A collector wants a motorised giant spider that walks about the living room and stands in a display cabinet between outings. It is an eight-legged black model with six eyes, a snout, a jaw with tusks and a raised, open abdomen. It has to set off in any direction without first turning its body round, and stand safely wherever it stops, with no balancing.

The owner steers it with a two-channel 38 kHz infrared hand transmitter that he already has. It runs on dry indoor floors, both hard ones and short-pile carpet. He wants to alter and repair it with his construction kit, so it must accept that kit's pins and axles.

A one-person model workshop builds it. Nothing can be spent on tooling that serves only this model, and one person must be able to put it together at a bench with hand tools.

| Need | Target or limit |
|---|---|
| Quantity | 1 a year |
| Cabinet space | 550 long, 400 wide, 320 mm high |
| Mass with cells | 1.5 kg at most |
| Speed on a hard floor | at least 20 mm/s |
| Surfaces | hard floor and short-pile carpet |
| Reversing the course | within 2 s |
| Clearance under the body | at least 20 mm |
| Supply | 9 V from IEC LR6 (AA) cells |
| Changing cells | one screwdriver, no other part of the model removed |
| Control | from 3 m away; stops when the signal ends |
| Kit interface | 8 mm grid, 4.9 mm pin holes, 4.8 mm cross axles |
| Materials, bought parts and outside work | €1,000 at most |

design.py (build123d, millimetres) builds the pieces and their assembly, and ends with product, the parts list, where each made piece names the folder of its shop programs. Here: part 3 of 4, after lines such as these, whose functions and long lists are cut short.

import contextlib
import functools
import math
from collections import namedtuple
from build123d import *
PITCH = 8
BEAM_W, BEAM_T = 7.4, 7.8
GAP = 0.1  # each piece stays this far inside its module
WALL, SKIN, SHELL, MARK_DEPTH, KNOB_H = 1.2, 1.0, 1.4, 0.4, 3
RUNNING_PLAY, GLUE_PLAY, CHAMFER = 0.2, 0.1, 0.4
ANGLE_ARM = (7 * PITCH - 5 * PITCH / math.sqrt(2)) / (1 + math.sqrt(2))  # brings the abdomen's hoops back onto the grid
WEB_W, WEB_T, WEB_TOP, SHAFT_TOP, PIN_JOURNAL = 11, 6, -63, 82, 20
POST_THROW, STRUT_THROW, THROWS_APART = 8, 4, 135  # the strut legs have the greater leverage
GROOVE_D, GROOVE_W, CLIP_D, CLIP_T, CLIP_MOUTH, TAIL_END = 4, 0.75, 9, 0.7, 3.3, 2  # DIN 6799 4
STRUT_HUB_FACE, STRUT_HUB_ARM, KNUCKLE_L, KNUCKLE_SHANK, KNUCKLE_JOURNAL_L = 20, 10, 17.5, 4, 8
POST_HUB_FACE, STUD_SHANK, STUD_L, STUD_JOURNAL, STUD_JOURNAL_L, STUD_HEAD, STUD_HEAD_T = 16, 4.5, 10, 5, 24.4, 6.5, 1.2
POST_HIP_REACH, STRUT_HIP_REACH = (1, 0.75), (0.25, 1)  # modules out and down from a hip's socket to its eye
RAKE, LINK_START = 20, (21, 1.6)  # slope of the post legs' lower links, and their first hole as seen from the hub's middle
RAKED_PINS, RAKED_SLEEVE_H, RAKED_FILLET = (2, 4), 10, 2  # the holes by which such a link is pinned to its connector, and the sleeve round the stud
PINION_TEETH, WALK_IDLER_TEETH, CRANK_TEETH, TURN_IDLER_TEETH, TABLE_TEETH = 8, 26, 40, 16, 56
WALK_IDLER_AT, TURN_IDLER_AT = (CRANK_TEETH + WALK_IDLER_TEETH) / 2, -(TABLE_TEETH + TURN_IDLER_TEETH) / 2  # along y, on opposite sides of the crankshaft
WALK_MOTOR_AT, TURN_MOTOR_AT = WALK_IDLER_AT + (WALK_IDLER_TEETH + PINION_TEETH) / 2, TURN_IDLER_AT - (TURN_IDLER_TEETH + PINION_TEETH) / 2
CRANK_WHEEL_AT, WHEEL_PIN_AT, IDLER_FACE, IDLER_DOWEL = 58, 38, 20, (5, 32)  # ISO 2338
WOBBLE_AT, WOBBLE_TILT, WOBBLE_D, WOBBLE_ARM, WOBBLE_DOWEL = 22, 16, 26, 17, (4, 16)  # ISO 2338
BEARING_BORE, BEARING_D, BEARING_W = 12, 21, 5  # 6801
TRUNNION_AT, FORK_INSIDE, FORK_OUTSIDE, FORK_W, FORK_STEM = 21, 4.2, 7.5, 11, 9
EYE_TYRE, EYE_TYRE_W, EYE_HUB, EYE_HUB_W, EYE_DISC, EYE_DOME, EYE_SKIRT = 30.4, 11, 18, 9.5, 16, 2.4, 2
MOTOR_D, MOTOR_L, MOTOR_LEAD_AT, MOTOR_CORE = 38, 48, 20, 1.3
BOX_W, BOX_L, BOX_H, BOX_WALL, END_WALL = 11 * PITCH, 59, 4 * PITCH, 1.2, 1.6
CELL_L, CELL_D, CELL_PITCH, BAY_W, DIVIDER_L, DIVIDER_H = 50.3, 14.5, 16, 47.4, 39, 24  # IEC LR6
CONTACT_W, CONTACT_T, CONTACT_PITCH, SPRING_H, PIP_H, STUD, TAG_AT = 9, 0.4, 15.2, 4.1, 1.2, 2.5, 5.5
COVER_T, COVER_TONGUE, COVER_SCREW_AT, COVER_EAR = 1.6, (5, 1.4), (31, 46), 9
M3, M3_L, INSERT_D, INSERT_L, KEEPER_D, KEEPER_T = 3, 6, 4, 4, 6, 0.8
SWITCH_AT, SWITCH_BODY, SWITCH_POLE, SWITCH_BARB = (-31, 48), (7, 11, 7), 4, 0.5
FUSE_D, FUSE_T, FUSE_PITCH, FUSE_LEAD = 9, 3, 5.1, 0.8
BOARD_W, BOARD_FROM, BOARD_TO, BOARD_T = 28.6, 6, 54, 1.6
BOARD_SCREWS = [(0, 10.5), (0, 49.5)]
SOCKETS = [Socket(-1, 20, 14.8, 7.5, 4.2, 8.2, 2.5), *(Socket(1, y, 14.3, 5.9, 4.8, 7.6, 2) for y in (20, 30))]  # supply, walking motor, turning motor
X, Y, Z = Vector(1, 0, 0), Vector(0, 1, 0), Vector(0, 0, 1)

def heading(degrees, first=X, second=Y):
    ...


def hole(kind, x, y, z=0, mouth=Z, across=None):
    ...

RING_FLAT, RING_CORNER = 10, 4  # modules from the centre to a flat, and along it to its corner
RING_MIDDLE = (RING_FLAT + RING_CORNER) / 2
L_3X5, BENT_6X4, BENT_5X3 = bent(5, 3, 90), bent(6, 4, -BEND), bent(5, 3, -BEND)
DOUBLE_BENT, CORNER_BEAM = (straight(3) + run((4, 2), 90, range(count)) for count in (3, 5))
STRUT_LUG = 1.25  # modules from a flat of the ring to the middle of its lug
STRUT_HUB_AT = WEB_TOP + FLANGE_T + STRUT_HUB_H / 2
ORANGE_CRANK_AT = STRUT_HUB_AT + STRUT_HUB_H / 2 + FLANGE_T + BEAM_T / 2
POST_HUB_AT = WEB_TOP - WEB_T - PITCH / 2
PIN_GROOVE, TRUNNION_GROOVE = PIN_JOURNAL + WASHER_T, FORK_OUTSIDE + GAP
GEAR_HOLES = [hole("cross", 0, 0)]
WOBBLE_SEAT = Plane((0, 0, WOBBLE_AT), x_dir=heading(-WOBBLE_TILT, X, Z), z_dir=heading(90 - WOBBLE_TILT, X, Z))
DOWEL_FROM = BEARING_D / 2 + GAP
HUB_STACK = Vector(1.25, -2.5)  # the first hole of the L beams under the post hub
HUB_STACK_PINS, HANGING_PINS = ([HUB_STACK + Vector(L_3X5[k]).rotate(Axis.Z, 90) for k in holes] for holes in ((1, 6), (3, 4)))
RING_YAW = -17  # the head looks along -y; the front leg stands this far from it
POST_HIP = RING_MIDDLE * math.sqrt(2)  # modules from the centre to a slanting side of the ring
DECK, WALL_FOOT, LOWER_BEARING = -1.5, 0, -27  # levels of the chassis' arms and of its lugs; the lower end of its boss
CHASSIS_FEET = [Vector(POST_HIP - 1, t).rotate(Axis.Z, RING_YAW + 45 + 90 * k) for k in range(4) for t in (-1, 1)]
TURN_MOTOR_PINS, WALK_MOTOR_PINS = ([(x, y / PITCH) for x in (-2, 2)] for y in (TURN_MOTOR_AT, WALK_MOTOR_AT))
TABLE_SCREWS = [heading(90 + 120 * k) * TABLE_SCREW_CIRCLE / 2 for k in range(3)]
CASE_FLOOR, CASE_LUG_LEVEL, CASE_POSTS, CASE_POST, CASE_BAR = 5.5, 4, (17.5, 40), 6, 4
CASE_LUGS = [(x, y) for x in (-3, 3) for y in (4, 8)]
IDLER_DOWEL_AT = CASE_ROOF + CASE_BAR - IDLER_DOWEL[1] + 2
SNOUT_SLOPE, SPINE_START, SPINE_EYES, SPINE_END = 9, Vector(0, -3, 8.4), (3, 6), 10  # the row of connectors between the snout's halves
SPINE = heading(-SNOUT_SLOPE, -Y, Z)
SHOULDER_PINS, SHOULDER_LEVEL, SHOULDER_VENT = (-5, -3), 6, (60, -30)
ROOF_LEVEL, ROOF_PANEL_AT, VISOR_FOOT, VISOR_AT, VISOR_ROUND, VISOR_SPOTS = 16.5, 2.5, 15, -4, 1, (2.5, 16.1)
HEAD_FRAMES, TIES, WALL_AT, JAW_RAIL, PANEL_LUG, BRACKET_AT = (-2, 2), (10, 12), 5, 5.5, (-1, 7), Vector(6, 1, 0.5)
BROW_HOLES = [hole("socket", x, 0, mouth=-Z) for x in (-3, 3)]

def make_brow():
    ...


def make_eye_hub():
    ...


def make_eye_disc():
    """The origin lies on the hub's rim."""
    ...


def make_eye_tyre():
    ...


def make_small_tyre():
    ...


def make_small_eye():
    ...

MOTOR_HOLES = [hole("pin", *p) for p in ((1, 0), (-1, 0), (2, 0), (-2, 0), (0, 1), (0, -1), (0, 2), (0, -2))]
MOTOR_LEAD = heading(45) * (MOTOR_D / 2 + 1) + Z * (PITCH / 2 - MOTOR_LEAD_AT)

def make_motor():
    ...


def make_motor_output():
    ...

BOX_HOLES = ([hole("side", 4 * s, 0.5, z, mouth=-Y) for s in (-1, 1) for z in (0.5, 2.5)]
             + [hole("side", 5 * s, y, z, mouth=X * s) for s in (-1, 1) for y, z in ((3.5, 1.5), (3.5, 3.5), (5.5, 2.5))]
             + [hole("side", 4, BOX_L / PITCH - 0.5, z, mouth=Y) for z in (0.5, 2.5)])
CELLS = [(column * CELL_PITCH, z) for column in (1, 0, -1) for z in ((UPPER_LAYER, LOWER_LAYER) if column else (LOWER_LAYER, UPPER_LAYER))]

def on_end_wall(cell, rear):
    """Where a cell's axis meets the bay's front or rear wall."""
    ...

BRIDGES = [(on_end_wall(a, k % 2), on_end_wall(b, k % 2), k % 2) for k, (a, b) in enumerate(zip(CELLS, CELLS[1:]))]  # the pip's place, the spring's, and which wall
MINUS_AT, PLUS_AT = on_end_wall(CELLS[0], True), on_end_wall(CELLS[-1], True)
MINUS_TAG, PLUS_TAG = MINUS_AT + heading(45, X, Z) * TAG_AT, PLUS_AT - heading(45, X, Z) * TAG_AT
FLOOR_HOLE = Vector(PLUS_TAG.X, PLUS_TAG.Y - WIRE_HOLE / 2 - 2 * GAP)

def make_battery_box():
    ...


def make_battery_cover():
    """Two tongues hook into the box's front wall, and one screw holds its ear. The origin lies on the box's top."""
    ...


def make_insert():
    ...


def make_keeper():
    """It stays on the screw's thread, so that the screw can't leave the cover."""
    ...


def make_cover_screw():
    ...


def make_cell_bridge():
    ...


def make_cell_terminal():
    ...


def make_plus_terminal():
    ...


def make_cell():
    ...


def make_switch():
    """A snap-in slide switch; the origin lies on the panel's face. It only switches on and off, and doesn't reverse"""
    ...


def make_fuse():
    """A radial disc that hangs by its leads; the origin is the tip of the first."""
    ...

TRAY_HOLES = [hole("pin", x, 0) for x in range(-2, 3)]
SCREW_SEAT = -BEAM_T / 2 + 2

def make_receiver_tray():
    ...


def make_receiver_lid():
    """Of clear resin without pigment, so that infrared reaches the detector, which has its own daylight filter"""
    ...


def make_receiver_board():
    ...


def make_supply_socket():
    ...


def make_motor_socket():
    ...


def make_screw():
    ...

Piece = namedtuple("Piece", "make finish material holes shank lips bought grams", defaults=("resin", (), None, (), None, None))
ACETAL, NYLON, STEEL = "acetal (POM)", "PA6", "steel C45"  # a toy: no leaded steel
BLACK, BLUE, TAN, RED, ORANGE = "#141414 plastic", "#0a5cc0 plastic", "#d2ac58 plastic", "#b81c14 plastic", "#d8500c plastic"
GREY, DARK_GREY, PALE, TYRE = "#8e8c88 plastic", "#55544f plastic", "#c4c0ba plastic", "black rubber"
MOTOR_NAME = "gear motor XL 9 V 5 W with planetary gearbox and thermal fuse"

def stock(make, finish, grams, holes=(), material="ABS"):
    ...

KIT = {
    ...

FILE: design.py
    "Brow": Piece(make_brow, "#3a3b3e plastic", holes=BROW_HOLES),
    "Eye hub": stock(make_eye_hub, BLACK, 1.1, GEAR_HOLES),
    "Eye disc": stock(make_eye_disc, PALE, 0.4),
    "Eye tyre": stock(make_eye_tyre, TYRE, 4.4, material="TPE"),
    "Small eye": stock(make_small_eye, GREY, 0.4, [hole("pin", 0, 0)]),
    "Small tyre": stock(make_small_tyre, TYRE, 0.6, material="TPE"),
    "Motor": Piece(make_motor, DARK_GREY, "ABS", MOTOR_HOLES, bought={"bought": MOTOR_NAME, "grams": 68}),
    "Motor output": Piece(make_motor_output, ORANGE, ACETAL, GEAR_HOLES, bought={"bought": MOTOR_NAME, "grams": 1}),
    "Battery box": Piece(make_battery_box, DARK_GREY, holes=BOX_HOLES),
    "Battery cover": Piece(make_battery_cover, DARK_GREY),
    "Cover screw": Piece(make_cover_screw, "zinc steel", "steel", bought={"bought": "ISO7045 M3x6"}),
    "Screw keeper": Piece(make_keeper, "white plastic", NYLON, bought={"bought": "nylon retaining washer for M3, 6 x 0.8", "grams": 0.02}),
    "Insert": Piece(make_insert, "brass", "brass", bought={"bought": "INSERT M3x4"}),
    "Cell bridge": Piece(make_cell_bridge, "nickel", "spring steel", bought={"bought": "AA double battery contact with conical spring and pip", "grams": 0.8}),
    "Cell terminal": Piece(make_cell_terminal, "nickel", "spring steel", bought={"bought": "AA single battery contact with conical spring and solder tag", "grams": 0.4}),
    "Plus terminal": Piece(make_plus_terminal, "nickel", "spring steel", bought={"bought": "AA single battery contact with pip and solder tag", "grams": 0.3}),
    "Cell": Piece(make_cell, "#b87333 paint", "steel", bought={"bought": "CELL AA", "grams": 23}),
    "Switch": Piece(make_switch, ORANGE, "PA6", bought={"bought": "snap-in slide switch 30 V 4 A", "grams": 2}),
    "Fuse": Piece(make_fuse, "#d8b020 plastic", "PA6", bought={"bought": "radial resettable fuse 16 V 1.6 A", "grams": 0.5}),
    "Receiver tray": Piece(make_receiver_tray, BLACK, holes=TRAY_HOLES),
    "Receiver lid": Piece(make_receiver_lid, "clear"),
    "Receiver board": Piece(make_receiver_board, "green", "FR4"),
    "Supply socket": Piece(make_supply_socket, "white plastic", "PA6", bought={"bought": "JST EH 2-pole side-entry socket with keyed plug 3 A", "grams": 0.4}),
    "Motor socket": Piece(make_motor_socket, "white plastic", "PA6", bought={"bought": "JST PH 2-pole side-entry socket with keyed plug 2 A", "grams": 0.3}),
    "Screw": Piece(make_screw, "zinc steel", "steel", bought={"bought": "TAPPING 2.2x9.5"}),
}

# ---------------------------------------------------------------- building with the kit
Copy = namedtuple("Copy", "name kind place body")
COPIES, JOINS, JOINTS, LOOPS, COUPLES, CABLES = [], [], [], [], [], []
ORDER, OPEN_GROUPS = [], []
TRAVEL, GROUP_TRAVEL = 30, 160


def numbers(vector, digits=4):
    return [round(v, digits) + 0.0 for v in vector]


class Site:
    """A grid of modules on one moving body. What is put there joins the order of assembly; "way" is the side that it comes from."""

    def __init__(self, place, body):
        self.place, self.body = place, body

    def on(self, body):
        return Site(self.place, body)

    def at(self, point, x=X, z=Z, body=None):
        return Site(self.place * Plane(Vector(point) * PITCH, x_dir=x, z_dir=z).location, body or self.body)

    def point(self, point):
        return (self.place * Pos(Vector(point) * PITCH)).position

    def way(self, direction):
        return (self.place * Pos(Vector(direction))).position - self.place.position

    def copy(self, kind, point, x, z):
        name = f"{kind}-{1 + sum(c.kind == kind for c in COPIES)}"
        COPIES.append(Copy(name, kind, self.at(point, x, z).place, self.body))
        return name

    def step(self, names, way, travel=TRAVEL):
        step = {"put": names}
        if isinstance(way, list):
            step["path"] = [numbers(self.way(move * PITCH)) for move in way]
        elif way is not None:
            step |= {"from": numbers(self.way(way).normalized(), 6), "travel": travel}
        (OPEN_GROUPS[-1] if OPEN_GROUPS else ORDER).append(step)

    def put(self, kind, point, x=X, z=Z, way=None, travel=TRAVEL):
        name = self.copy(kind, point, x, z)
        self.step([name], way, travel)
        return name

    def pins(self, kind, points, axis, way, travel=TRAVEL):
        """Pins with their collars, or axles with their middles, at the points; axis is the piece's +x."""
        names = [self.copy(kind, p, axis, Z if abs(axis.dot(Z)) < 0.01 else X if abs(axis.dot(X)) < 0.01 else Y) for p in points]
        self.step(names, way, travel)
        return names

    @contextlib.contextmanager
    def group(self, name, way, travel=GROUP_TRAVEL):
        OPEN_GROUPS.append([])
        yield
        ORDER.append({"group": name, "steps": OPEN_GROUPS.pop()})
        self.step(["@" + name], way, travel)

    def hinge(self, name, on, point=(0, 0, 0), axis=Z, **more):
        JOINTS.append({"name": name, "type": "hinge", "on": on, "moves": self.body, "at": numbers(self.point(point)), "axis": numbers(self.way(axis), 6), **more})

    def loop(self, other, point=(0, 0, 0), axis=Z, cheeks=(0,)):
        """A pin that closes a linkage; where it also keeps a link square, it bears in a cheek on each side."""
        for side in cheeks:
            LOOPS.append({"between": [self.body, other], "at": numbers(self.point(Vector(point) + axis * side)), "axis": numbers(self.way(axis), 6)})

    def route(self, *points):
        return [[self.body, numbers(self.point(p), 2), numbers(self.way(d).normalized())] for p, d in points]


def seat_pins():
    """Turns each axle to its cross holes, and lists what each pin and axle holds in its own body."""
    holes = []
    for c in COPIES:
        for h in KIT[c.kind].holes:
            plane = Plane(c.place * h.plane.location)
            holes.append((tuple(plane.origin), plane, h.kind in ("cross", "gear cross", "socket"), c))
    for k, c in enumerate(COPIES):
        piece = KIT[c.kind]
        if not piece.shank:
            continue
        own, (start, end) = Plane(c.place), piece.shank
        origin, held = tuple(own.origin), {}
        for spot, plane, crossed, host in holes:
            if math.dist(spot, origin) > max(end, -start) or host.body != c.body or host.name == c.name:
                continue
            along, *off = own.to_local_coords(plane.origin)
            if math.hypot(*off) > GAP or not start < along < end or abs(plane.z_dir.dot(own.x_dir)) < 0.99:
                continue
            if crossed:
                COPIES[k] = c._replace(place=Plane(own.origin, x_dir=own.x_dir, z_dir=plane.x_dir).location)
            if crossed or piece.lips:
                on_top = along * own.x_dir.Z > PITCH
                held[host.name] = "snap" if any(abs(along - lip) < 1 for lip in piece.lips) and not on_top else "press"
        JOINS.extend([c.name, name, how] for name, how in held.items())


def meet(a, reach_a, b, reach_b, side):
    """Where two links from a and b meet: left (1) or right (-1) of the line from a to b."""
    span = (b - a).length
    along = (reach_a**2 - reach_b**2 + span**2) / (2 * span)
    ahead = (b - a) / span
    return a + ahead * along + Z.cross(ahead) * side * math.sqrt(reach_a**2 - along**2)


def bearing(vector):
    return math.degrees(math.atan2(vector.Y, vector.X))


def meshed(angle, teeth, other, toward):
    """The angle of a gear with other teeth that lies in the direction toward from a gear standing at angle."""
    return toward + 180 + 180 / other - (angle - toward) * teeth / other


def couple(follows, drive, ratio, *between):
    COUPLES.append({"follows": follows, "drive": drive, "ratio": ratio, "between": list(between)})


def mm(*sizes):
    return Vector(*sizes) / PITCH


RING_HEIGHT = 126  # middle of the ring's top layer above the floor
CRANK_ANGLE = -88  # the strut legs' throw points nearly ahead
TABLE_ANGLE = CRANK_ANGLE + 90  # the trunnion stands square to it, so the crankshaft is at mid-lift and the two sets of feet are changing over
RING = Site(Pos(0, 0, RING_HEIGHT) * Rot(0, 0, RING_YAW), "ring")
BODY = Site(Pos(0, 0, RING_HEIGHT + PITCH / 2), "ring")
SHAFT = BODY.at((0, 0, 0), heading(CRANK_ANGLE), body="crankshaft")

# Legs by their direction on the ring. Each rolls about a radial hip axle, and about a parallel pin of its hub, so the hubs circle without turning.
POST_LEGS = {"front left": 225, "front right": 315, "rear right": 45, "rear left": 135}
STRUT_LEGS = {"left": 180, "front": 270, "right": 0, "rear": 90}
POST_HUB = BODY.at(heading(CRANK_ANGLE + THROWS_APART) * POST_THROW / PITCH + mm(0, 0, POST_HUB_AT), heading(RING_YAW + POST_LEGS["front left"]), body="post hub")
STRUT_HUB = BODY.at(heading(CRANK_ANGLE) * STRUT_THROW / PITCH + mm(0, 0, STRUT_HUB_AT), heading(RING_YAW), body="strut hub")
CAPPED = ("left", "front left", "front", "front right", "right")
FRAMED = ("left", "front left", "right", "rear right")
ROLL_LEVEL, POST_ROLL, STRUT_ROLL = -2, POST_HIP, RING_FLAT - STRUT_LUG + 0.5  # the hip axles' level, and their middles from the ring's centre
POST_LIFT, STRUT_LIFT = (Vector(axle + 1 + out, -drop) for axle, (out, drop) in ((POST_ROLL, POST_HIP_REACH), (STRUT_ROLL, STRUT_HIP_REACH)))
SHIN, POST_ANKLE, STRUT_ANKLE = 14, Vector(6, -2), 5  # holes along the shin, from the knee
STRUT_THIGH, STRUT_LINK, STRUT_FULCRUM, HANGER = 3, 10, 4, 3
POST_FRAME, POST_FRAME_TOP = 14, Vector(16, 1)  # a post leg's tall frame: the length of its strut, and the strut's top as seen along the stay
STRUT_STAY, STRUT_FRAME_TOP, STRUT_FRAME_FOOT = 15, Vector(17, 1), 3  # a strut leg's: the stay's length, its top as seen along the strut, the hole in the shin


def leg_plane(name, hub, direction, bearing_at):
    """The plane through a leg's roll axis and its hub's middle: x outward from the ring's centre, y up from that axis. And the hub's middle in it."""
    axis = RING.at((0, 0, ROLL_LEVEL), heading(direction))
    origin, out = axis.place.position, axis.way(X)
    to_hub = hub.place.position - origin
    down = to_hub - out * to_hub.dot(out)
    plane = Site(Plane(origin, x_dir=out, z_dir=down.cross(out)).location, f"{name} hip")
    plane.hinge(f"{name} roll", "ring", (bearing_at, 0), X)
    return plane, mm(to_hub.dot(out), -down.length)


def foot(shin):
    shin.put("Split connector", (SHIN, 0), Y, -X, way=Y)
    shin.pins("Red axle 2", [(SHIN, 0), (SHIN - 1, 0)], Z, Z)

def stay_top(stay, kind, splice_pin, start, top, top_pin, eye_site, eye_kind, eye):
    """Twin beams lengthen a stay from the holes of its splice, and hold an eye between their tops."""
    stay.pins(splice_pin, [(start + k, 0, -0.5) for k in (0, 1)], Z, -Z)
    stay.put(kind, (start, 0, -1), way=-Z)
    stay.pins(top_pin, [(top, 0, -0.5)], Z, Z)
    eye_site.put(eye_kind, eye, way=Z)
    stay.put(kind, (start, 0, 1), way=Z)
    eye_site.pins("Black axle 2", [eye + X * 1.5], X, X)


def post_frame(name, strut, stay, thigh):
    """Two full-length beams outside the thigh, up to a pivot in the split connector on top of the stay."""
    top = POST_FRAME_TOP
    stay_top(stay, "Beam 14", "Black long pin", 2, top.X - 1, "Black long pin", stay, "End eye", Vector(top.X - 1, 0))
    stay.put("Split connector", top + X, -Y, -X, way=X)
    for side in (-1, 1):
        with strut.group(f"{name} frame pivot {side}", Z * side, TRAVEL):
            strut.pins("Tan axle pin", [(POST_FRAME, 0, 1.5 * side)], -Z * side, None)
            strut.put("Half bush", (POST_FRAME, 0, 1.25 * side), heading(math.degrees(math.asin(stay.way(X).dot(strut.way(Y))))), way=-Z * side)
        thigh.pins("Blue pin", [Vector(BENT_5X3[5]) + Z * 1.5 * side], Z, Z * side)
        strut.put("Beam 15", (0, 0, 2 * side), way=Z * side)


def strut_frame(name, strut, stay, shin, near):
    """Two long beams on spacers beside the shin, a single one between their tops, and the stay's eye under its split connector."""
    top = STRUT_FRAME_TOP
    stay_top(stay, "Beam 5", "Long pin", STRUT_STAY - 4, STRUT_STAY, "Smooth split black pin", strut, "Tan end eye", top)
    with strut.group(f"{name} frame top", X, TRAVEL):
        strut.put("Beam 9", (top.X - 6, 0))
        strut.put("Split connector", (top.X + 2, 0), Y, -X, way=X)
        strut.pins("Red axle 2", [(top.X + 1, 0)], Z, Z)
        strut.pins("Black axle 2", [(top.X + 2, 0)], Z, Z)
    shin.pins("Black long pin", [(STRUT_FRAME_FOOT - k, 0, -0.5) for k in (1, 2)], Z, -Z)
    for side in (-1, 1):
        shin.put("Beam 3", (STRUT_FRAME_FOOT - 2, 0, side), way=Z * side)
        shin.pins("Smooth split short pin", [(STRUT_FRAME_FOOT, 0, 1.5 * side)], Z, Z * side)
        splice = (12, 13) if side == near else (11, 14)
        strut.pins("Long pin", [(x, 0, side / 2) for x in splice], Z * side, Z * side)
        for x in splice:
            strut.put("Sleeve", (x, 0, side), way=Z * side)
        strut.put("Beam 15", (0, 0, 2 * side), way=Z * side)


def post_leg(name, direction, hub):
    """Its lower link is stiff on the hub, so its foot rises with the crankshaft."""
    plane, middle = leg_plane(name, POST_HUB, direction, POST_ROLL)
    root, bend, arch_end = middle + mm(*LINK_START), 5, Vector(BENT_5X3[-1])
    link, link_end = plane.at(root, heading(RAKE), body=f"{name} link"), Vector(bend, 0) + Vector(BENT_6X4[-1])
    ankle = root + link_end.rotate(Axis.Z, RAKE)
    knee = meet(POST_LIFT, arch_end.length, ankle, POST_ANKLE.length, 1)
    thigh = plane.at(POST_LIFT, heading(bearing(knee - POST_LIFT) - bearing(arch_end)), body=f"{name} thigh")
    shin = plane.at(knee, heading(bearing(ankle - knee) - bearing(POST_ANKLE)), body=f"{name} shin")
    strut_foot, stay_foot = Vector(BENT_5X3[5]), Vector(1, 0)
    top = meet(strut_foot, POST_FRAME, stay_foot, POST_FRAME_TOP.length, -1)
    strut, stay = thigh.at(strut_foot, top - strut_foot), thigh.at(stay_foot, heading(bearing(top - stay_foot) + bearing(POST_FRAME_TOP)), -Z)
    with plane.group(f"{name} leg", X):
        shin.put("Beam 15", (0, 0))
        shin.pins("Long pin", [(2, 0, -0.5), (POST_ANKLE.X, 0, -0.5)], Z, -Z)
        for side in (-1, 1):
            shin.put("L beam 3x5", (2, 0, side), X, -Z, way=Z * side)
        if name in CAPPED:
            foot(shin)
        link.put("Bent beam 6x4", (bend, 0), way=-X)
        link.pins("Axle 3", [link_end, (bend, 0)], Z, Z)
        link.pins("Long pin" if name == "front right" else "Black long pin", [(bend + 3, 0, -0.5)], Z, -Z)
        link.put("Beam 9", (0, 0, -1), way=-Z)
        link.pins("Black long pin", [(x, 0, -0.5) for x in RAKED_PINS], Z, Z)
        plane.on(link.body).put("Raked connector", middle, way=Z)
        link.put("Beam 9", (0, 0, 1), way=Z)
        thigh.pins("Red axle 3", [arch_end], Z, Z)
        thigh.put("Bent beam 5x3", (0, 0, -1), way=-Z)
        thigh.pins("Axle 3", [(0, 0)], Z, Z)
        plane.put("Post hip", POST_LIFT, way=Z)
        thigh.pins("Grey long pin", [(x, 0, -0.5) for x in ((1, 4) if name in FRAMED else (2, 4))], Z, Z)
        thigh.put("Pale sleeve" if name == "front right" else "Sleeve", (4, 0), way=Z)
        if name in FRAMED:
            stay.put("Beam 4", (0, 0), way=-Z)
        else:
            thigh.put("Beam 3", (1, 0), way=Z)
        thigh.put("Bent beam 5x3", (0, 0, 1), way=Z)
        if name in FRAMED:
            post_frame(name, strut, stay, thigh)
    stud = plane.at(middle + mm(POST_HUB_FACE, 0), Y, -X, POST_HUB.body)
    JOINS.append([stud.put("Hub stud", (0, 0), way=-Z, travel=40), hub, "glue"])
    thigh.hinge(f"{name} lift", plane.body)
    shin.hinge(f"{name} knee", thigh.body)
    link.hinge(f"{name} ankle", shin.body, link_end)
    plane.on(link.body).loop(POST_HUB.body, middle + mm(POST_HUB_FACE + STUD_JOURNAL_L / 2, 0), X, (-0.5, 0.5))
    return plane, shin


def strut_leg(name, direction, stud):
    """Its lower link rocks on a hanger, so its foot sinks as the crankshaft rises."""
    plane, middle = leg_plane(name, STRUT_HUB, direction, STRUT_ROLL)
    face = middle + mm(STRUT_HUB_FACE, 0)
    root = face + mm(PITCH / 2 + KNUCKLE_L, 0)
    low, high = -30, 55
    while high - low > 1e-7:  # the thigh's angle at which the shin closes the linkage
        angle = (low + high) / 2
        knee, hook = STRUT_LIFT + heading(angle) * STRUT_THIGH, STRUT_LIFT - heading(angle)
        fulcrum = meet(root, STRUT_FULCRUM, hook, HANGER, -1)
        ankle = root + (fulcrum - root) * STRUT_LINK / STRUT_FULCRUM
        low, high = (angle, high) if (ankle - knee).length < STRUT_ANKLE else (low, angle)
    knuckle = plane.on(f"{name} knuckle")
    thigh = plane.at(STRUT_LIFT, heading(angle), body=f"{name} thigh")
    shin = plane.at(knee, ankle - knee, body=f"{name} shin")
    link = plane.at(root, ankle - root, body=f"{name} link")
    hanger = plane.at(hook, fulcrum - hook, body=f"{name} hanger")
    strut_foot, stay_foot = knee + (ankle - knee) * STRUT_FRAME_FOOT / STRUT_ANKLE, STRUT_LIFT + heading(angle)
    top = meet(strut_foot, STRUT_FRAME_TOP.length, stay_foot, STRUT_STAY, -1)
    strut = plane.at(strut_foot, heading(bearing(top - strut_foot) - bearing(STRUT_FRAME_TOP)), body=f"{name} frame strut")
    stay = plane.at(stay_foot, top - stay_foot, body=f"{name} frame stay")
    with plane.group(f"{name} leg", X):
        shin.put("Beam 15", (0, 0))
        if name in CAPPED:
            foot(shin)
        thigh.pins("Smooth split pin", [(STRUT_THIGH, 0, -0.5)], Z, -Z)
        link.pins("Smooth split pin", [(STRUT_LINK, 0, -0.5)], Z, -Z)
        thigh.put("Beam 5", (-1, 0, -1), way=-Z)
        link.put("Beam 11", (0, 0, -1), way=-Z)
        thigh.pins("Smooth split black pin", [(x, 0, -0.5) for x in ((-1, 0, 1) if name in FRAMED else (-1, 0))], Z, Z)
        link.pins("Smooth split black pin", [(0, 0, -0.5), (STRUT_FULCRUM, 0, -0.5)], Z, Z)
        link.pins("Black long pin", [(2, 0, -0.5)], Z, Z)
        link.put("Sleeve", (2, 0), way=Z)
        plane.put("Strut hip", STRUT_LIFT, way=Z)
        hanger.put("Beam 4", (0, 0), way=Z)
        JOINS.append([stud, knuckle.put("Knuckle", face + X / 2, way=Z), "glue"])
        if name in FRAMED:
            stay.put("Beam 13", (0, 0), way=Z)
        thigh.put("Beam 5", (-1, 0, 1), way=Z)
        link.put("Beam 11", (0, 0, 1), way=Z)
        if name in FRAMED:
            strut_frame(name, strut, stay, shin, 1 if name == "right" else -1)
    thigh.hinge(f"{name} lift", plane.body)
    shin.hinge(f"{name} knee", thigh.body)
    link.hinge(f"{name} ankle", shin.body, (STRUT_LINK, 0))
    hanger.hinge(f"{name} hanger", thigh.body)
    knuckle.hinge(f"{name} knuckle", STRUT_HUB.body, face - X / 2, X)
    link.loop(knuckle.body, cheeks=(-1, 1))
    link.loop(hanger.body, (STRUT_FULCRUM, 0))
    if name in FRAMED:
        strut.hinge(f"{name} frame strut", shin.body)
        stay.hinge(f"{name} frame stay", thigh.body)
        stay.loop(strut.body, (STRUT_STAY, 0))
    return plane


def rubber_band(plane, shin):
    """Round the shin under its flanks, and over the hip."""
    under, hip = POST_ANKLE.X + 0.6, POST_ROLL + 1
    def half(s):
        return (shin.route(((under, 0.3, 0.62 * s), Y * -1 + Z * s), ((under - 0.5, -0.7, 1.62 * s), -X - Y))
                + plane.route(((hip + 0.55, -1.45, 0.95 * s), Y - X - Z * s / 3), ((hip + 0.05, 0.1, 0.6 * s), Y)))
    over = plane.route(((hip, 0.6, 0), -Z))
    back = [[body, point, [-v for v in way]] for body, point, way in half(-1)[::-1]]
    outside = shin.route(((under, 0.58, 0), Z))
    CABLES.append({"d": 1.3, "finish": "#c8a868 rubber", "through": outside + half(1) + over + back + outside})


def e_clip(site, groove, shaft, path):
    JOINS.append([site.put("E-clip", mm(0, 0, groove + (GROOVE_W - CLIP_T) / 2), way=path), shaft, "snap"])


def cross_pin(height, *pieces):
    name = SHAFT.put("Cross pin", mm(0, 0, height), way=-X, travel=20)
    JOINS.extend([name, piece, "press"] for piece in pieces)


def knuckle_stud(name, direction):
    """It is lowered into the strut hub's bore and pushed outward; the eccentric then keeps it in."""
    site = STRUT_HUB.at(heading(direction) * (STRUT_HUB_FACE + GAP) / PITCH, Z, heading(direction), f"{name} knuckle")
    return site.put("Knuckle stud", (0, 0), way=[mm(0, 0, -STRUT_HUB_FACE - CHAMFER), X * 3])


def walking_gear():
    """Both hubs on their crank, and the eight legs."""
    hub = POST_HUB.put("Post hub", (0, 0))
    POST_HUB.pins("Black long pin", [p - Z / 2 for p in HUB_STACK_PINS], -Z, -Z)
    for level in (-1, -2):
        POST_HUB.put("L beam 3x5", HUB_STACK + Z * level, Y, way=-Z)
    POST_HUB.pins("Blue pin", [p - Z * 2.5 for p in HANGING_PINS], Z, -Z)
    posts = [post_leg(name, direction, hub) for name, direction in POST_LEGS.items()]
    under = SHAFT.at(heading(THROWS_APART) * POST_THROW / PITCH + mm(0, 0, WEB_TOP - WEB_T), heading(THROWS_APART), -Z)
    with SHAFT.group("crank", Z):  # pressed together in a jig that sets the web by the cross holes
        web = SHAFT.put("Steel web", mm(0, 0, WEB_TOP - WEB_T / 2), heading(THROWS_APART))
        crankshaft = SHAFT.put("Crankshaft", mm(0, 0, WEB_TOP), way=Z)
        crank_pin = under.put("Crank pin", (0, 0), way=Z)
    JOINS.extend([name, web, "press"] for name in (crankshaft, crank_pin))
    under.put("Thrust washer", mm(0, 0, PIN_JOURNAL), way=Z)
    e_clip(under, PIN_GROOVE, crank_pin, [X * 0.8, Z * 3])
    SHAFT.put("Hub plate", mm(0, 0, WEB_TOP), way=Z, travel=GROUP_TRAVEL)
    with STRUT_HUB.group("strut hub", Z):
        STRUT_HUB.put("Strut hub", (0, 0))
        studs = {name: knuckle_stud(name, direction) for name, direction in STRUT_LEGS.items()}
        SHAFT.put("Eccentric", mm(0, 0, STRUT_HUB_AT), way=Z)
    cross_pin(ORANGE_CRANK_AT, crankshaft, SHAFT.put("Orange crank", mm(0, 0, ORANGE_CRANK_AT), -Y, way=Z, travel=GROUP_TRAVEL))
    struts = [strut_leg(name, direction, studs[name]) for name, direction in STRUT_LEGS.items()]
    POST_HUB.hinge("post hub", SHAFT.body)
    STRUT_HUB.hinge("strut hub", SHAFT.body)
    return posts, struts, crankshaft


def ring():
    """Two layers along the flats, and five on both sides of the post legs' hips. The front right and rear left sides are open under their top layer."""
    quarters = [RING.at((0, 0, 0), heading(90 * k)) for k in range(4)]
    diagonals = [q.at((RING_MIDDLE, RING_MIDDLE, 0), heading(135)) for q in quarters]
    with RING.group("ring", Z):
        for k, q in enumerate(quarters):
            q.put("Ring beam", (0, 0), way=Z if k else None)
        for q in quarters:
            q.pins("Blue pin", [(RING_FLAT, y, -0.5) for y in (-4, 4)], Z, -Z)
            q.pins("Pin", [(RING_FLAT, y, -0.5) for y in (-3, -1, 2)], Z, -Z)
            q.put("Strut hip beam", (RING_FLAT, 0, -1), Y, way=-Z)
        for k, d in enumerate(diagonals):
            d.pins("Long pin", [(x, 0, -0.5) for x in (-3, 1)], -Z, -Z)
            d.pins("Black long pin", [(3, 0, -0.5)], -Z, -Z)
            if k % 2 == 0:
                d.put("Beam 7", (-3, 0, -1), way=-Z)
            d.put("Post hip beam", (0, 0, ROLL_LEVEL), way=-Z)
            for s in (-1, 1):
                d.pins("Black long pin", [(4 * s, 0, ROLL_LEVEL - 0.5)], -Z, -Z)
                d.pins("Pin", [(2 * s, 0, ROLL_LEVEL - 0.5)], Z, -Z)
                d.put("Beam 3", (2 * s, 0, ROLL_LEVEL - 1), X * s, way=-Z)
                d.pins("Pin", [(3 * s, 0, ROLL_LEVEL - 1.5)], Z, -Z)
                d.put("Beam 2", (3 * s, 0, ROLL_LEVEL - 2), X * s, way=-Z)


# ---------------------------------------------------------------- the core
SIDES = {"left": -1, "right": 1}
TAIL_PIVOT, STAY_PIVOT = Vector(11, 4), Vector(9, 13)  # y and z of the abdomen's hinge and of its stays
TABLE, JAW_SITE = BODY.at((0, 0, 0), heading(TABLE_ANGLE), body="turntable"), BODY.at((0, 0, JAW_RAIL))


def upright_shaft(y, angle, body):
    return BODY.at(mm(0, y), heading(angle), body=body)


def motor(shaft, level, x, facing):
    """A gearmotor whose output is the shaft's body; x sets which way its lead leaves."""
    case = BODY.at(mm(0, shaft.place.position.Y) + Z * level, x, facing)
    names = [case.copy("Motor", (0, 0, 0), X, Z), shaft.copy("Motor output", (0, 0, level), X, facing)]
    case.step(names, -Z)
    shaft.hinge(shaft.body, BODY.body, (0, 0, level))
    return case, names


def turntable():
    """The chassis with the turntable and its 7 to 1 train, lowered over the crankshaft onto the ring. Journals and teeth are greased."""
    idler_angle = meshed(TABLE_ANGLE, TABLE_TEETH, TURN_IDLER_TEETH, -90)
    idler = upright_shaft(TURN_IDLER_AT, idler_angle, "turning idler")
    output = upright_shaft(TURN_MOTOR_AT, meshed(idler_angle, TURN_IDLER_TEETH, PINION_TEETH, -90), "turning motor")
    BODY.pins("Pin", [p + Z * (DECK - 0.5) for p in CHASSIS_FEET], Z, Z)
    with BODY.group("chassis", Z):
        BODY.put("Chassis", (0, 0))
        rotor = TABLE.put("Turntable rotor", (0, 0), way=Z)
        BODY.put("Turntable retainer", (0, 0), way=Z, travel=40)
        for place in TABLE_SCREWS:
            BODY.put("Screw", place / PITCH, way=Z)
        wheel = idler.put("Gear 16", (0, 0, -0.5), way=[heading(-90 - idler_angle) * 0.4, heading(180 - idler_angle) * 3.6, Z * 4])
        idler.pins("Axle 3", [(0, 0, -0.5)], Z, Z)
        ahead = heading(-90 - bearing(output.way(X)))
        pinion = output.put("Gear 8", (0, 0, -0.5), way=[ahead * 0.3, Z.cross(ahead) * 4, Z * 4])
        BODY.pins("Pin", [(*p, 1) for p in TURN_MOTOR_PINS], Z, Z)
        case, names = motor(output, 1.5, -X, -Z)
        output.pins("Axle 4", [(0, 0, 0)], Z, -Z, 40)
    TABLE.hinge("turn", BODY.body, (0, 0, -0.5), after={"walk.turn": 0})
    idler.hinge(idler.body, BODY.body, (0, 0, -0.5))
    couple(idler.body, "turn", -TABLE_TEETH / TURN_IDLER_TEETH, wheel, rotor)
    couple(output.body, idler.body, -TURN_IDLER_TEETH / PINION_TEETH, pinion, wheel)
    return case, names


def lift(crankshaft):
    """The crank wheel with its wobble ring, and the trunnion and dowel that tie the ring to the turntable. The cross pin times it."""
    seat = Site(SHAFT.place * WOBBLE_SEAT.location, SHAFT.body)
    wobble = seat.at((0, 0), Y, body="wobble ring")
    trunnion = TABLE.at(mm(TRUNNION_AT, 0, WOBBLE_AT), X, Y, "trunnion")
    with SHAFT.group("crank wheel", Z, 80):
        wheel = SHAFT.put("Crank wheel", (0, 0))
        with seat.group("wobble ring", -Z, TRAVEL):
            housing = wobble.put("Wobble ring", (0, 0))
            races = [seat.copy("Inner race", mm(0, 0, -BEARING_W / 2), X, Z), wobble.copy("Outer race", mm(0, 0, -BEARING_W / 2), X, Z)]
            seat.step(races, Z)
    cross_pin(WHEEL_PIN_AT, crankshaft, wheel)
    pivot = trunnion.put("Trunnion", (0, 0), way=[-Z * 2.5, -Y * 3])
    for side in (-1, 1):
        e_clip(trunnion.at((0, 0), X, Z * side), TRUNNION_GROOVE, pivot, X)
    dowel_pin = wobble.put("Wobble dowel", mm(DOWEL_FROM, 0), Z, X, way=X, travel=20)
    JOINS.extend([[races[0], wheel, "glue"], [races[1], housing, "glue"], [dowel_pin, housing, "glue"]])
    SHAFT.hinge("walk", BODY.body, mm(0, 0, LOWER_BEARING / 2), type="turn-slide", after={"turn": 0})
    wobble.hinge(wobble.body, SHAFT.body)
    trunnion.hinge(trunnion.body, wobble.body, axis=X, type="turn-slide")
    trunnion.loop(TABLE.body, cheeks=(-0.75, 0.75))
    return wheel


def walking_drive(crank_wheel):
    """The gear case with the motor and its 5 to 1 train, lowered onto the crankshaft's top."""
    idler_angle = meshed(CRANK_ANGLE, CRANK_TEETH, WALK_IDLER_TEETH, 90)
    idler = upright_shaft(WALK_IDLER_AT, idler_angle, "walking idler")
    output = upright_shaft(WALK_MOTOR_AT, meshed(idler_angle, WALK_IDLER_TEETH, PINION_TEETH, 90), "walking motor")
    with BODY.group("gear case", Z, 100):
        gear_case = BODY.put("Gear case", (0, 0))
        wheel = idler.put("Long idler", mm(0, 0, CRANK_WHEEL_AT), way=[heading(-90 - idler_angle) * 2.5, -Z * 5])
        JOINS.append([BODY.put("Idler dowel", mm(0, WALK_IDLER_AT, IDLER_DOWEL_AT), way=Z, travel=40), gear_case, "glue"])
        BODY.pins("Pin", [(*p, CASE_FLOOR - 0.5) for p in WALK_MOTOR_PINS], Z, -Z)
        case, names = motor(output, CASE_FLOOR - 1, X, Z)
        output.pins("Axle 3", [(0, 0, CASE_FLOOR)], Z, Z, 45)
        pinion = output.put("Gear 8", (0, 0, CASE_FLOOR + 1), way=Z)
    idler.hinge(idler.body, BODY.body, mm(0, 0, CRANK_WHEEL_AT))
    couple(idler.body, "walk.turn", -CRANK_TEETH / WALK_IDLER_TEETH, wheel, crank_wheel)
    couple(output.body, idler.body, -WALK_IDLER_TEETH / PINION_TEETH, pinion, wheel)
    return case, names


def side_wall(name, s):
    """The wall itself, the rails that run back to the abdomen's hinge and forward along the snout, and the short beams that are stacked there."""
    with BODY.group(f"{name} wall", [X * s * 1.2, Z * 16]):
        JAW_SITE.put("Beam 15", (4 * s, -12, 0), Y, X)
        JAW_SITE.pins("Pin", [(3.5 * s, y, 0) for y in (-11, -7)], X, -X * s)
        for y in (-11, -7):
            JAW_SITE.put("Beam 4", (3 * s, y, 0), -Z, X, way=-X * s)
        JAW_SITE.pins("Pin", [(3.5 * s, y, -z) for y in (-11, -7) for z in (1, 2, 3)], X, X * s)
        for z in (1, 2, 3):
            JAW_SITE.put("Beam 9", (4 * s, -12, -z), Y, X, way=X * s)
        JAW_SITE.pins("Pin", [(4.5 * s, y, 0) for y in HEAD_FRAMES], X, X * s)
        BODY.put(f"Wall {name}", (0, 0), way=X * s)
        BODY.pins("Pin", [(4.5 * s, y, z) for y in HEAD_FRAMES for z in (WALL_FOOT, CASE_LUG_LEVEL)], X, -X * s)
        BODY.pins("Black long pin", [(4.5 * s, y, z) for y in HEAD_FRAMES for z in TIES], -X * s, -X * s)
        for kind, y, z in (("Beam 15", TAIL_PIVOT.X - 14, CASE_LUG_LEVEL), *(("Beam 5", -2, z) for z in TIES)):
            BODY.put(kind, (4 * s, y, z), Y, X, way=-X * s)
        BODY.pins("Pin", [(3.5 * s, y, CASE_LUG_LEVEL) for x, y in CASE_LUGS if x * s > 0], X, -X * s)


def walls():
    """The two walls clamp the gear case and the head's frames between them."""
    side_wall("left", -1)
    for kind, y in zip(("Frame", "Open frame"), HEAD_FRAMES):
        BODY.put(kind, (0, y, 11), X, -Y, way=[X * 1.2, Z * 8])
    side_wall("right", 1)


FUSE_AT = Vector(SWITCH_AT[0], SWITCH_AT[1] - SWITCH_POLE - 0.3 - FUSE_LEAD / 2, BOX_H - SWITCH_BODY[2] - 0.5)


def battery():
    """Six cells in series, behind the rear bulkhead. They are changed from above, behind the head's roof: undo the captive screw, and slide the cover back."""
    box = BODY.at((0, 3.5, 10.5))
    BODY.pins("Pin", [(x, 2.5, z) for x in (-3, 3) for z in (11, 13)], Y, Y)
    for z in (11, 13):
        BODY.put("Beam 9", (-4, 3, z), X, Y, way=Y)
    BODY.pins("Pin", [(x, 3.5, z) for x in (-4, 4) for z in (11, 13)], Y, Y)

    def on_wall(kind, place, ahead, rear):
        inward = -Y if rear else Y
        return box.put(kind, place / PITCH, ahead, inward, way=[inward * 0.3, Z * 5])

    with box.group("battery box", [Y * 1.5, Z * 12]):
        case = box.put("Battery box", (0, 0))
        fitted = [on_wall("Plus terminal", PLUS_AT, PLUS_TAG - PLUS_AT, True)]
        fitted += [on_wall("Cell bridge", (pip + spring) / 2, pip - spring, rear) for pip, spring, rear in BRIDGES]
        fitted.append(on_wall("Cell terminal", MINUS_AT, MINUS_TAG - MINUS_AT, True))
        fitted.append(box.put("Insert", mm(*COVER_SCREW_AT, BOX_H - KEEPER_T - 2 * GAP), way=Z))
        JOINS.extend([name, case, "glue"] for name in fitted)
        switch = box.put("Switch", mm(*SWITCH_AT, BOX_H), way=Z)
        JOINS.extend([[switch, case, "snap"], [box.put("Fuse", FUSE_AT / PITCH, -X, way=-Z), switch, "solder"]])
    return box


def cells(box):
    """The last step, and what the owner does."""
    for k, cell in sorted(enumerate(CELLS), key=lambda item: item[1][1]):
        plus = Y if k % 2 else -Y
        box.put("Cell", (on_end_wall(cell, k % 2) - plus * (PIP_H + CELL_L)) / PITCH, X, plus, way=Z, travel=45)
    box.put("Screw keeper", mm(*COVER_SCREW_AT, BOX_H - KEEPER_T - GAP), way=Z)
    box.put("Battery cover", mm(0, 0, BOX_H), way=[Y * 0.3, Z * 4])
    box.put("Cover screw", mm(*COVER_SCREW_AT, BOX_H + COVER_T), way=Z)


def receiver(box):
    """Upright on the back of the battery box, where its dome looks to the rear between head and abdomen."""
    site = box.at((4, BOX_L / PITCH + 0.5, 0.5), -Z, Y)
    site.pins("Pin", [(x, 0, -0.5) for x in (-2, 0)], Z, Z)
    with site.group("receiver", Z, 20):
        site.put("Receiver tray", (0, 0))
        with site.group("receiver board", Z, 20):
            board = site.put("Receiver board", (0, 0))
            for size, kind in zip(SOCKETS, ("Supply socket", "Motor socket", "Motor socket")):
                JOINS.append([site.put(kind, mm(size.side * size.face, size.y, BOARD_T), X * size.side, way=Z), board, "solder"])
        site.put("Receiver lid", (0, 0), way=Z)
        for x, y in BOARD_SCREWS:
            site.put("Screw", mm(x, y, SCREW_SEAT), X, -Z, way=-Z)
    return site


# ---------------------------------------------------------------- the upper body's outside
def nose():
    """The snout's halves are pinned to a row of connectors that lies sunk between them."""
    spine = BODY.at(SPINE_START, SPINE, X)
    BODY.pins("Pin", [(x, SPINE_START.Y + 0.5, 9) for x in (-1, 1)], Y, -Y)
    with BODY.group("nose", -Y, 100):
        BODY.put("Nose root", (0, 0))
        for k in SPINE_EYES:
            spine.pins("Black axle 2", [(k - 1.5, 0)], X, X)
            spine.put("Through connector", (k, 0), way=X)
        spine.pins("Red axle 3", [(SPINE_END - 2, 0)], X, X)
        spine.put("Bush", (SPINE_END - 2, 0), Y, X, way=X)
        spine.put("End eye", (SPINE_END, 0), -X, way=X)
        spine.pins("Black long pin", [(k, 0, -0.5) for k in SPINE_EYES], Z, -Z)
        for name, s in SIDES.items():
            BODY.put(f"Snout {name}", (0, 0), way=X * s)


def head():
    """Top, side panels and face."""
    BODY.pins("Black long pin", [(x, y, 13.5) for x in (-2, 2) for y in HEAD_FRAMES], Z, Z)
    for y in HEAD_FRAMES:
        BODY.put("Beam 9", (-4, y, 14), way=Z)
    for s in SIDES.values():
        BODY.put("Roof bearer", (2 * s, 0, 15), X * s, way=Z)
    BODY.pins("Pin", [(x, y, 14.5) for x in (-4, 4) for y in HEAD_FRAMES], Z, Z)
    for s in SIDES.values():
        with BODY.group(f"eaves {s}", Z, 30):  # with the side panels' front upper bracket
            BODY.put("Curved panel 11x3", (5 * s, 3, 15), -Y * s)
            BODY.put("Eye pin", (4 * s, 0, 14.5), -Z, X, way=-Z)
            BODY.pins("Pin", [(4.5 * s, 0, 14)], X, X * s)
            BODY.put("Beam 3", (5 * s, -1, 14), Y, X, way=X * s)
        BODY.pins("Pin", [(5.5 * s, y, z) for y, z in ((7, 12), (7, 14), (-1, 14), PANEL_LUG)], X, X * s)  # at both front corners, and two at the upper rear one
        with BODY.group(f"side panels {s}", [X * s * 1.2, Z * 18]):
            BODY.put("Flat panel 3x11", (6 * s, 3, 13), Y, X * s)
            BODY.pins("Pin", [(6 * s, y, 11.5) for y in (0, 2, 4, 6)], Z, -Z)
            BODY.put("Flat panel 5x11", (6 * s, 3, 9), Y, X * s, way=-Z)
    front = BODY.at((0, -3, 0), X, -Y)  # the face: x across, y up, z forward
    front.pins("Pin", [(x, y, -0.5) for x in (-3, 3) for y in (9, 11, 13)], Z, Z)
    for s in SIDES.values():
        front.put("Beam 7", (3 * s, 9), Y, way=Z)
    front.pins("Black long pin", [(x, 10, 0.5) for x in (-3, 3)], Z, Z)
    front.pins("Pin", [(x, y, 0.5) for x in (-3, 3) for y in (14, VISOR_FOOT)], Z, Z)
    front.pins("Axle pin", [(x, 12, 0.5) for x in (-3, 3)], Z, Z)
    BODY.put("Visor", (0, 0), way=-Y)
    front.pins("Stud pin", [(*VISOR_SPOTS, 1.5)], Z, Z)
    with front.group("cheeks", Z, 30):
        front.put("Curved panel 7x3", (5, 11), -Y)
        front.pins("Pin", [(4, y, 0.5) for y in (10, 14)], Z, Z)
        for y in (10, 14):
            front.put("Beam 9", (-4, y, 1), way=Z)
        front.pins("Pin", [(-4, y, 0.5) for y in (10, 14)], Z, -Z)
        front.put("Curved panel 7x3", (-5, 11), Y, way=-Z)
        with front.group("backing", -Z, 20):
            front.put("Beam 5", (-2, 11), X, Y)
            front.pins("Black long pin", [(x, 11.5) for x in (-1, 1)], Y, Y)
            front.pins("Pin", [(x, 10.5) for x in (-2, 2)], Y, -Y)
            for y in (12, 13):
                front.put("Beam 5", (-2, y), X, Y, way=Y)
            for x in (-2, 2):
                front.put("Eye pin", (x, 10, 0.5), -Z, Y, way=-Y)
    front.put("Brow", (0, 12, 1), way=Z)
    nose()
    front.pins("Pin", [(x, 10, 1.5) for x in (-1, 1)], Z, Z)
    for x in (-3, -1, 1, 3):
        JOINS.append([front.put("Small eye", (x, 10, 2), way=Z), front.put("Small tyre", (x, 10, 2.1), way=Z), "press"])
    front.pins("Axle pin", [(x, 14, 1.5) for x in (-2, 2)], Z, Z)
    for x in (-2, 2):
        eye = front.at((x, 14, 2))
        hub = eye.put("Eye hub", (0, 0), way=Z)
        JOINS.append([hub, eye.put("Eye disc", mm(0, 0, EYE_HUB_W - BEAM_T / 2), way=Z), "press"])
        JOINS.append([hub, eye.put("Eye tyre", mm(0, 0, (EYE_TYRE_W - PITCH) / 2 + WALL + GAP), way=Z), "press"])


def roof():
    with BODY.group("roof", Z, 30):
        for s in SIDES.values():
            BODY.put("Beam 7", (s / 2, -3, ROOF_LEVEL), Y, X, way=X if s > 0 else None)
            if s < 0:
                BODY.pins("Pin", [(0, y, ROOF_LEVEL) for y in (-3, 3)], X, X)
        for s in SIDES.values():
            BODY.pins("Pin", [(s, y, ROOF_LEVEL) for y in (-2, 2)], X, X * s)
            BODY.put("Curved panel 7x3", (ROOF_PANEL_AT * s, 0, ROOF_LEVEL), -Y * s, way=X * s)
    BODY.pins("Stop pin", [((ROOF_PANEL_AT - 1) * s, -1, ROOF_LEVEL + 0.5) for s in SIDES.values()], Z, Z)


def jaw():
    """The jaw with its fang and tusks, and the fairings at each side."""
    site, levels = JAW_SITE, (-2, -1)
    for s in SIDES.values():
        for z in levels:
            site.put("Eye pin", (3.5 * s, -12, z), -X * s, Y, way=-X * s, travel=15)
    site.pins("Pin", [(x, -12.5, z) for x in (-3, 3) for z in levels], Y, -Y)
    with site.group("jaw", -Y, 40):
        site.put("Beam 5", (0, -14, -3), Z, X)
        site.pins("Black long pin", [(-0.5, -14, z) for z in (-3, -1, 0)], X, -X)
        for name, s in SIDES.items():
            site.put("Perpendicular connector", (s, -14, -2), -Z, X, way=X * s)
            site.put(f"Jaw {name}", (s, -14, -0.5), -Z * s, -Y, way=X * s)
        site.put("Fang", (0, -14, -4), X, -Y, way=-Z)
        site.pins("Stop pin", [(-1.5, -14, -4)], -X, [-X * 2.1, Y * 3])
        site.pins("Axle pin", [(s, -13.5, -2) for s in SIDES.values()], -Y, Y)
        for z in levels:
            site.put("Beam 7", (-3, -13, z), X, Y, way=Y)
        site.pins("Pin", [(x, -12.5, z) for x in (-2, 2) for z in levels], Y, Y)
        for x in (-2, 2):
            site.put("Beam 3", (x, -12, -3), Z, Y, way=Y)
        site.pins("Axle 9", [(0, -14, 1)], X, X, 80)
        for name, s in SIDES.items():
            site.put("Bush", (s, -14, 1), Y, X, way=X * s)
            if s < 0:
                site.put("Blue half bush", (-1.75, -14, 1), Y, X, way=-X)
                site.put("Red half bush", (-2.75, -14, 1), Y, X, way=-X)
            site.put(f"Tusk {name}", (4 * s, -14, 1), -Z * s, X * s, way=X * s)
    for name, s in SIDES.items():
        x, y, z = BRACKET_AT
        BODY.pins("Pin", [((x + k) * s, y + 0.5, z) for k in (0, 1)], Y, -Y, 12)
        BODY.put("Double bent beam", (x * s, y, z), X * s, -Y * s, way=-Y, travel=12)
        BODY.pins("Pin", [((x + DOUBLE_BENT[3][0]) * s, y - 0.5, z + DOUBLE_BENT[3][1])], Y, -Y, 12)
        BODY.put(f"Wing {name}", (0, 0), way=-Y)
        BODY.pins("Pin", [((WALL_AT + 0.5) * s, y, SHOULDER_LEVEL) for y in SHOULDER_PINS], X, X * s)
        BODY.put(f"Shoulder {name}", (0, 0), way=X * s, travel=10)


HINGE_ON_TAIL, STAY_ON_TAIL, STAY = Vector(-12, -6.5), Vector(-6, 0), 4  # along the abdomen's roof and out of it
HOOPS, RAIL, RAIL_DEPTH = (-3, 3), 13, -7.5
TAIL_BAR_DROOP = 5


def abdomen():
    """Built flat, x across, y along the roof and z out of it; then hinged on the walls' rails and tilted by two stays."""
    span = STAY_ON_TAIL - HINGE_ON_TAIL
    eye = meet(TAIL_PIVOT, span.length, STAY_PIVOT, STAY, -1)
    tilt = bearing(eye - TAIL_PIVOT) - bearing(span)
    middle = TAIL_PIVOT - HINGE_ON_TAIL.rotate(Axis.Z, tilt)
    tail = BODY.at((0, middle.X, middle.Y), X, heading(tilt + 90, Y, Z))
    arm = ANGLE_ARM / PITCH
    with BODY.group("abdomen", Y, 60):
        tail.put("Flat panel 5x11", (-3.5, 0), Y)
        tail.pins("Axle pin", [(-1, y) for y in HOOPS], X, X)
        for y in HOOPS:
            tail.put("Coupler", (0, y), way=X)
        tail.pins("Axle pin", [(1, y) for y in HOOPS], -X, X)
        tail.put("Flat panel 5x11", (3.5, 0), Y, way=X)
        for s in SIDES.values():
            down, out = (X * s - Z).normalized(), (X * s + Z).normalized()
            eave = X * s * (6 + arm)
            wall = eave + down * (5 + 2 * arm)
            tail.pins("Axle pin", [(6 * s, y) for y in HOOPS], X * s, X * s)
            for y in HOOPS:
                tail.put("Angle connector", eave + Y * y, X * s, Y * s, way=X * s)
            tail.pins("Axle pin", [eave + down * arm + Y * y for y in HOOPS], -down, down)
            tail.put("Flat panel 5x11", (eave + wall) / 2, Y, out, way=down)
            tail.pins("Axle pin", [wall - down * arm + Y * y for y in HOOPS], down, down)
            for y in HOOPS:
                tail.put("Angle connector", wall + Y * y, down, Y * s, way=down)
            tail.pins("Axle pin", [(RAIL * s, y, RAIL_DEPTH + 0.5) for y in HOOPS], Z, -Z)
            tail.put("Beam 15", (RAIL * s, -7, RAIL_DEPTH), Y, way=-Z)
            tail.pins("Axle pin", [(RAIL * s, 5, RAIL_DEPTH - 0.5)], -Z, -Z)
            tail.pins("Blue pin", [(RAIL * s, y, RAIL_DEPTH - 0.5) for y in (-7, -6)], Z, -Z)
            tail.pins("Pin", [(RAIL * s, y, RAIL_DEPTH - 0.5) for y in (6, 7)], Z, -Z)
            tail.put("Corner beam", (9 * s, -12, RAIL_DEPTH - 1), X * s, Z * s, way=-Z)
            tail.put("Bent beam 6x4", (9 * s, 11, RAIL_DEPTH - 1), X * s * 4 - Y * 3, Z * s, way=-Z)
            tail.pins("Pin", [(x * s, -12, RAIL_DEPTH - 0.5) for x in (9, 11)], Z, Z)
            tail.pins("Axle pin", [(9 * s, 11, RAIL_DEPTH - 0.5)], -Z, Z)
            for kind, y in (("Beam 11", -12), ("Beam 9", 11)):
                tail.put(kind, (s, y, RAIL_DEPTH), X * s, way=Z)
            with tail.group(f"ribs {s}", Z, 10):
                tail.put("Beam 13", (7 * s, -12, RAIL_DEPTH + 1), Y, X)
                tail.pins("Black long pin", [(7.5 * s, y, RAIL_DEPTH + 1) for y in (-12, -11, -9)], X * s, X * s)
                tail.put("Eye pin", (8 * s, -12, RAIL_DEPTH + 0.5), Z, X, way=X * s)
                tail.put("Beam 3", (8 * s, -11, RAIL_DEPTH + 1), Y, X, way=X * s)
                tail.put("Beam 15", (9 * s, -12, RAIL_DEPTH + 1), Y, X, way=X * s)
            tail.put("Eye pin", (3 * s, -12, RAIL_DEPTH + 0.5), Z, X, way=Z)
            tail.put("Eye pin", (5 * s, -5.5), -Y, X, way=-Y)
            tail.put("Eye pin", (2 * s, 5.5), Y, X, way=Y)
        for y in (-12, 11):
            tail.pins("Pin", [(x * s, y, RAIL_DEPTH - 0.5) for x in (1, 4, 5) for s in (-1, 1)], Z, -Z)
            tail.put("Beam 11", (-5, y, RAIL_DEPTH - 1), way=-Z)
        under = RAIL_DEPTH - 0.5  # pins and a sleeve that hang from the rear cross beam
        tail.pins("Long pin", [(8, 11, under)], -Z, -Z)
        tail.pins("Axle pin", [(-6, 11, under)], -Z, -Z)
        tail.pins("Pin", [(-8, 11, under)], Z, -Z)
        tail.put("Pale sleeve", (-8, 11, under - 0.5), way=-Z)
        bar = tail.at((0, 6), X, heading(90 - tilt - TAIL_BAR_DROOP, Y, Z))
        for s in SIDES.values():
            bar.pins("Pin", [(2.5 * s, 0)], X, X * s)
            with bar.group(f"tail arm {s}", X * s, 20):
                bar.put("Beam 5", (3 * s, 0), Y, X)
                bar.pins("Axle pin", [(2.5 * s, 1)], -X * s, -X * s)
                bar.put("Crank web", (2 * s, 1), Y, X, way=-X * s)
        with bar.group("tail grille", Y, 40):
            for s in SIDES.values():
                bar.put("Perpendicular connector", (s, 3), -Z, Y, way=Y if s > 0 else None)
            bar.pins("Pin", [(x, 3.5, z) for x in (-1, 1) for z in (-1, -2)], Y, Y)
            for z in (-1, -2):
                bar.put("Beam 3", (-1, 4, z), X, Y, way=Y)
        bar.pins("Axle 9", [(0, 3)], X, X, 80)
        for s in SIDES.values():
            bar.put("Coupler", (4.5 * s, 3), way=X * s)
            bar.pins("Black axle 2", [(5.5 * s, 3)], X, X * s)
            bar.put("Coupler", (6.5 * s, 3), way=X * s)
            bar.pins("Black axle 2", [(7.5 * s, 3)], X, X * s)
            bar.put("Tail cap", (8 * s, 3), X * s, -Y * s, way=X * s)
    for s in SIDES.values():
        BODY.pins("Stop pin", [(2.5 * s, TAIL_PIVOT.X, TAIL_PIVOT.Y)], -X * s, [-X * s * 2.1, -Y * 1.5, -Z * 3])
        BODY.pins("Pin", [(5.5 * s, end.X, end.Y) for end in (STAY_PIVOT, eye)], X, X * s)
        BODY.put("Beam 5", (6 * s, STAY_PIVOT.X, STAY_PIVOT.Y), heading(bearing(eye - STAY_PIVOT), Y, Z), X, way=X * s)

def wiring(box, case, turn_case, walk_case):
    """Flat two-core motor leads and the battery's wires; none passes a joint.
    Knots inside the box take a pull and aren't drawn"""
    def plug(number, rise=0):
        size = SOCKETS[number]
        return case.route((mm(size.side * (size.face + 2), size.y + rise * size.pitch / 2, BOARD_T + size.high / 2), -X * size.side))

    def lead(motor_case, shift):
        return motor_case.route(((MOTOR_LEAD + Z * shift) / PITCH, heading(45)))

    def inside(*points):
        return box.route(*[(mm(*p), d) for p, d in points])

    walk = [((2.3, 9.2, 3.2), Y + Z), ((2, 10, 6), Z), ((1.6, 11.4, 7.8), Z + Y / 2)]
    # The turning motor's lead is wound once round the left wall's upper rail, which keeps it off the turntable and the crank wheel.
    turn = [((-2.8, -2.6, 4.3), Y - X / 2 + Z / 3), ((-4, -1.1, 4.7), Y * 0.8 - X), ((-4.95, -0.2, 5.5), Z + Y * 0.8), ((-4, 0.8, 6.4), X + Y), ((-3.4, 3, 6.6), Y),
            ((-3.1, 7, 7), Y + X / 5), ((-1.4, 10.4, 7.2), Y + X), ((0.1, 11.7, 7.8), Z + X / 2)]
    for motor_case, way, socket, axis in ((walk_case, walk, 1, -1), (turn_case, turn, 2, 1)):
        for core in (-1, 1):
            shift = core * MOTOR_CORE / 2
            beside = BODY.route(*[(Vector(p) + mm(-shift, 0, 0), d) for p, d in way])
            CABLES.append({"d": MOTOR_CORE, "finish": "dark grey rubber", "through": lead(motor_case, axis * shift) + beside + plug(socket, core)})
    (x, y), behind = SWITCH_AT, BOX_L + PITCH
    minus = inside((MINUS_TAG, Y), (MINUS_TAG + Y * 4, Y), ((16, behind, MINUS_TAG.Z + 1), -X)) + plug(0, -1)
    feed = inside((PLUS_TAG - Y * (CONTACT_T + 0.5), -Z), (FLOOR_HOLE, -Z), ((-24, y + 3, -4.5), -X - Y), ((-27.5, y - 6, 1), Z), ((-27.5, FUSE_AT.Y - FUSE_PITCH, 17), Z),
                  (FUSE_AT + Vector(FUSE_LEAD / 2, -FUSE_PITCH, -1), Z - X))
    plus = inside(((x, y + SWITCH_POLE, BOX_H - SWITCH_BODY[2] - 3), -Z), ((x, y + SWITCH_POLE + 1, 2), -Z), ((x, BOX_L - 1, -3.5), Y), ((x, BOX_L + 4, 2), Z),
                  ((x + 2, behind - 1, 21), Z), ((x + 10, behind, 28), X), ((6, behind, 28), X)) + plug(0, 1)
    CABLES.extend({"d": 1, "finish": f"{colour} rubber", "through": through} for colour, through in (("black", minus), ("red", feed), ("red", plus)))


def build():
    """The legs come first. The core is then built up round the crankshaft, so that every gear goes on in sight."""
    posts, struts, crankshaft = walking_gear()
    ring()
    for plane, shin in posts:
        plane.pins("Stop axle 3", [(POST_ROLL, 0)], -X, -X)
        rubber_band(plane, shin)
    for plane in struts:
        plane.pins("Stop axle 3", [(STRUT_ROLL, 0)], -X, -X)
    turn_case, turn_motor = turntable()
    walk_case, walk_motor = walking_drive(lift(crankshaft))
    walls()
    box = battery()
    case = receiver(box)
    head()
    jaw()
    abdomen()
    roof()
    cells(box)
    wiring(box, case, turn_case, walk_case)
    seat_pins()
    return turn_motor, walk_motor


@functools.cache
def shape(make):
    return make()


def copies(kind):
    return [shape(KIT[kind].make).moved(c.place) for c in COPIES if c.kind == kind]


def entry(kind, piece):
    made = {"folder": piece.make.__name__.removeprefix("make_")}
    kit = {"bought": f"construction-kit {kind.lower()} for the 8 mm grid", "grams": piece.grams} if piece.grams else None
    # Only the smooth pins' slotted ends, 0.9 thick, spring through the link that turns on them; their shanks are stiff
    springy = {"flexible": True} if kind.startswith("Smooth split") or kind in ("E-clip", "Cell bridge", "Cell terminal") else {}
    return {**(piece.bought or kit or made), "material": piece.material, "finish": piece.finish, **springy}


if __name__ == "__main__":
    turn_motor, walk_motor = build()
    assembly = Compound(children=[
        *copies("Beam 2"),  # Beam 2
        *copies("Beam 3"),  # Beam 3
        *copies("Beam 4"),  # Beam 4
        *copies("Beam 5"),  # Beam 5
        *copies("Beam 7"),  # Beam 7
        *copies("Beam 9"),  # Beam 9
        *copies("Beam 11"),  # Beam 11
        *copies("Beam 13"),  # Beam 13
        *copies("Beam 14"),  # Beam 14
        *copies("Beam 15"),  # Beam 15
        *copies("L beam 3x5"),  # L beam 3x5
        *copies("Bent beam 6x4"),  # Bent beam 6x4
        *copies("Bent beam 5x3"),  # Bent beam 5x3
        *copies("Ring beam"),  # Ring beam
        *copies("Post hip beam"),  # Post hip beam
        *copies("Strut hip beam"),  # Strut hip beam
        *copies("Double bent beam"),  # Double bent beam
        *copies("Corner beam"),  # Corner beam
        *copies("Crank web"),  # Crank web
        *copies("Frame"),  # Frame
        *copies("Open frame"),  # Open frame
        *copies("Pin"),  # Pin
        *copies("Blue pin"),  # Blue pin
        *copies("Stud pin"),  # Stud pin
        *copies("Long pin"),  # Long pin
        *copies("Black long pin"),  # Black long pin
        *copies("Grey long pin"),  # Grey long pin
        *copies("Smooth split pin"),  # Smooth split pin
        *copies("Smooth split black pin"),  # Smooth split black pin
        *copies("Smooth split short pin"),  # Smooth split short pin
        *copies("Axle pin"),  # Axle pin
        *copies("Tan axle pin"),  # Tan axle pin
        *copies("Stop pin"),  # Stop pin
        *copies("Red axle 2"),  # Red axle 2
        *copies("Black axle 2"),  # Black axle 2
        *copies("Axle 3"),  # Axle 3
        *copies("Red axle 3"),  # Red axle 3
        *copies("Axle 4"),  # Axle 4
        *copies("Axle 9"),  # Axle 9
        *copies("Stop axle 3"),  # Stop axle 3
        *copies("Bush"),  # Bush
        *copies("Half bush"),  # Half bush
        *copies("Red half bush"),  # Red half bush
        *copies("Blue half bush"),  # Blue half bush
        *copies("Sleeve"),  # Sleeve
        *copies("Pale sleeve"),  # Pale sleeve
        *copies("Perpendicular connector"),  # Perpendicular connector
        *copies("End eye"),  # End eye
        *copies("Tan end eye"),  # Tan end eye
        *copies("Eye pin"),  # Eye pin
        *copies("Angle connector"),  # Angle connector
        *copies("Through connector"),  # Through connector
        *copies("Coupler"),  # Coupler
        *copies("Split connector"),  # Split connector
        *copies("Post hip"),  # Post hip
        *copies("Strut hip"),  # Strut hip
        *copies("Raked connector"),  # Raked connector
        *copies("Knuckle"),  # Knuckle
        *copies("Post hub"),  # Post hub
        *copies("Strut hub"),  # Strut hub
        *copies("Eccentric"),  # Eccentric
        *copies("Hub plate"),  # Hub plate
        *copies("Orange crank"),  # Orange crank
        *copies("Crankshaft"),  # Crankshaft
        *copies("Steel web"),  # Steel web
        *copies("Crank pin"),  # Crank pin
        *copies("Hub stud"),  # Hub stud
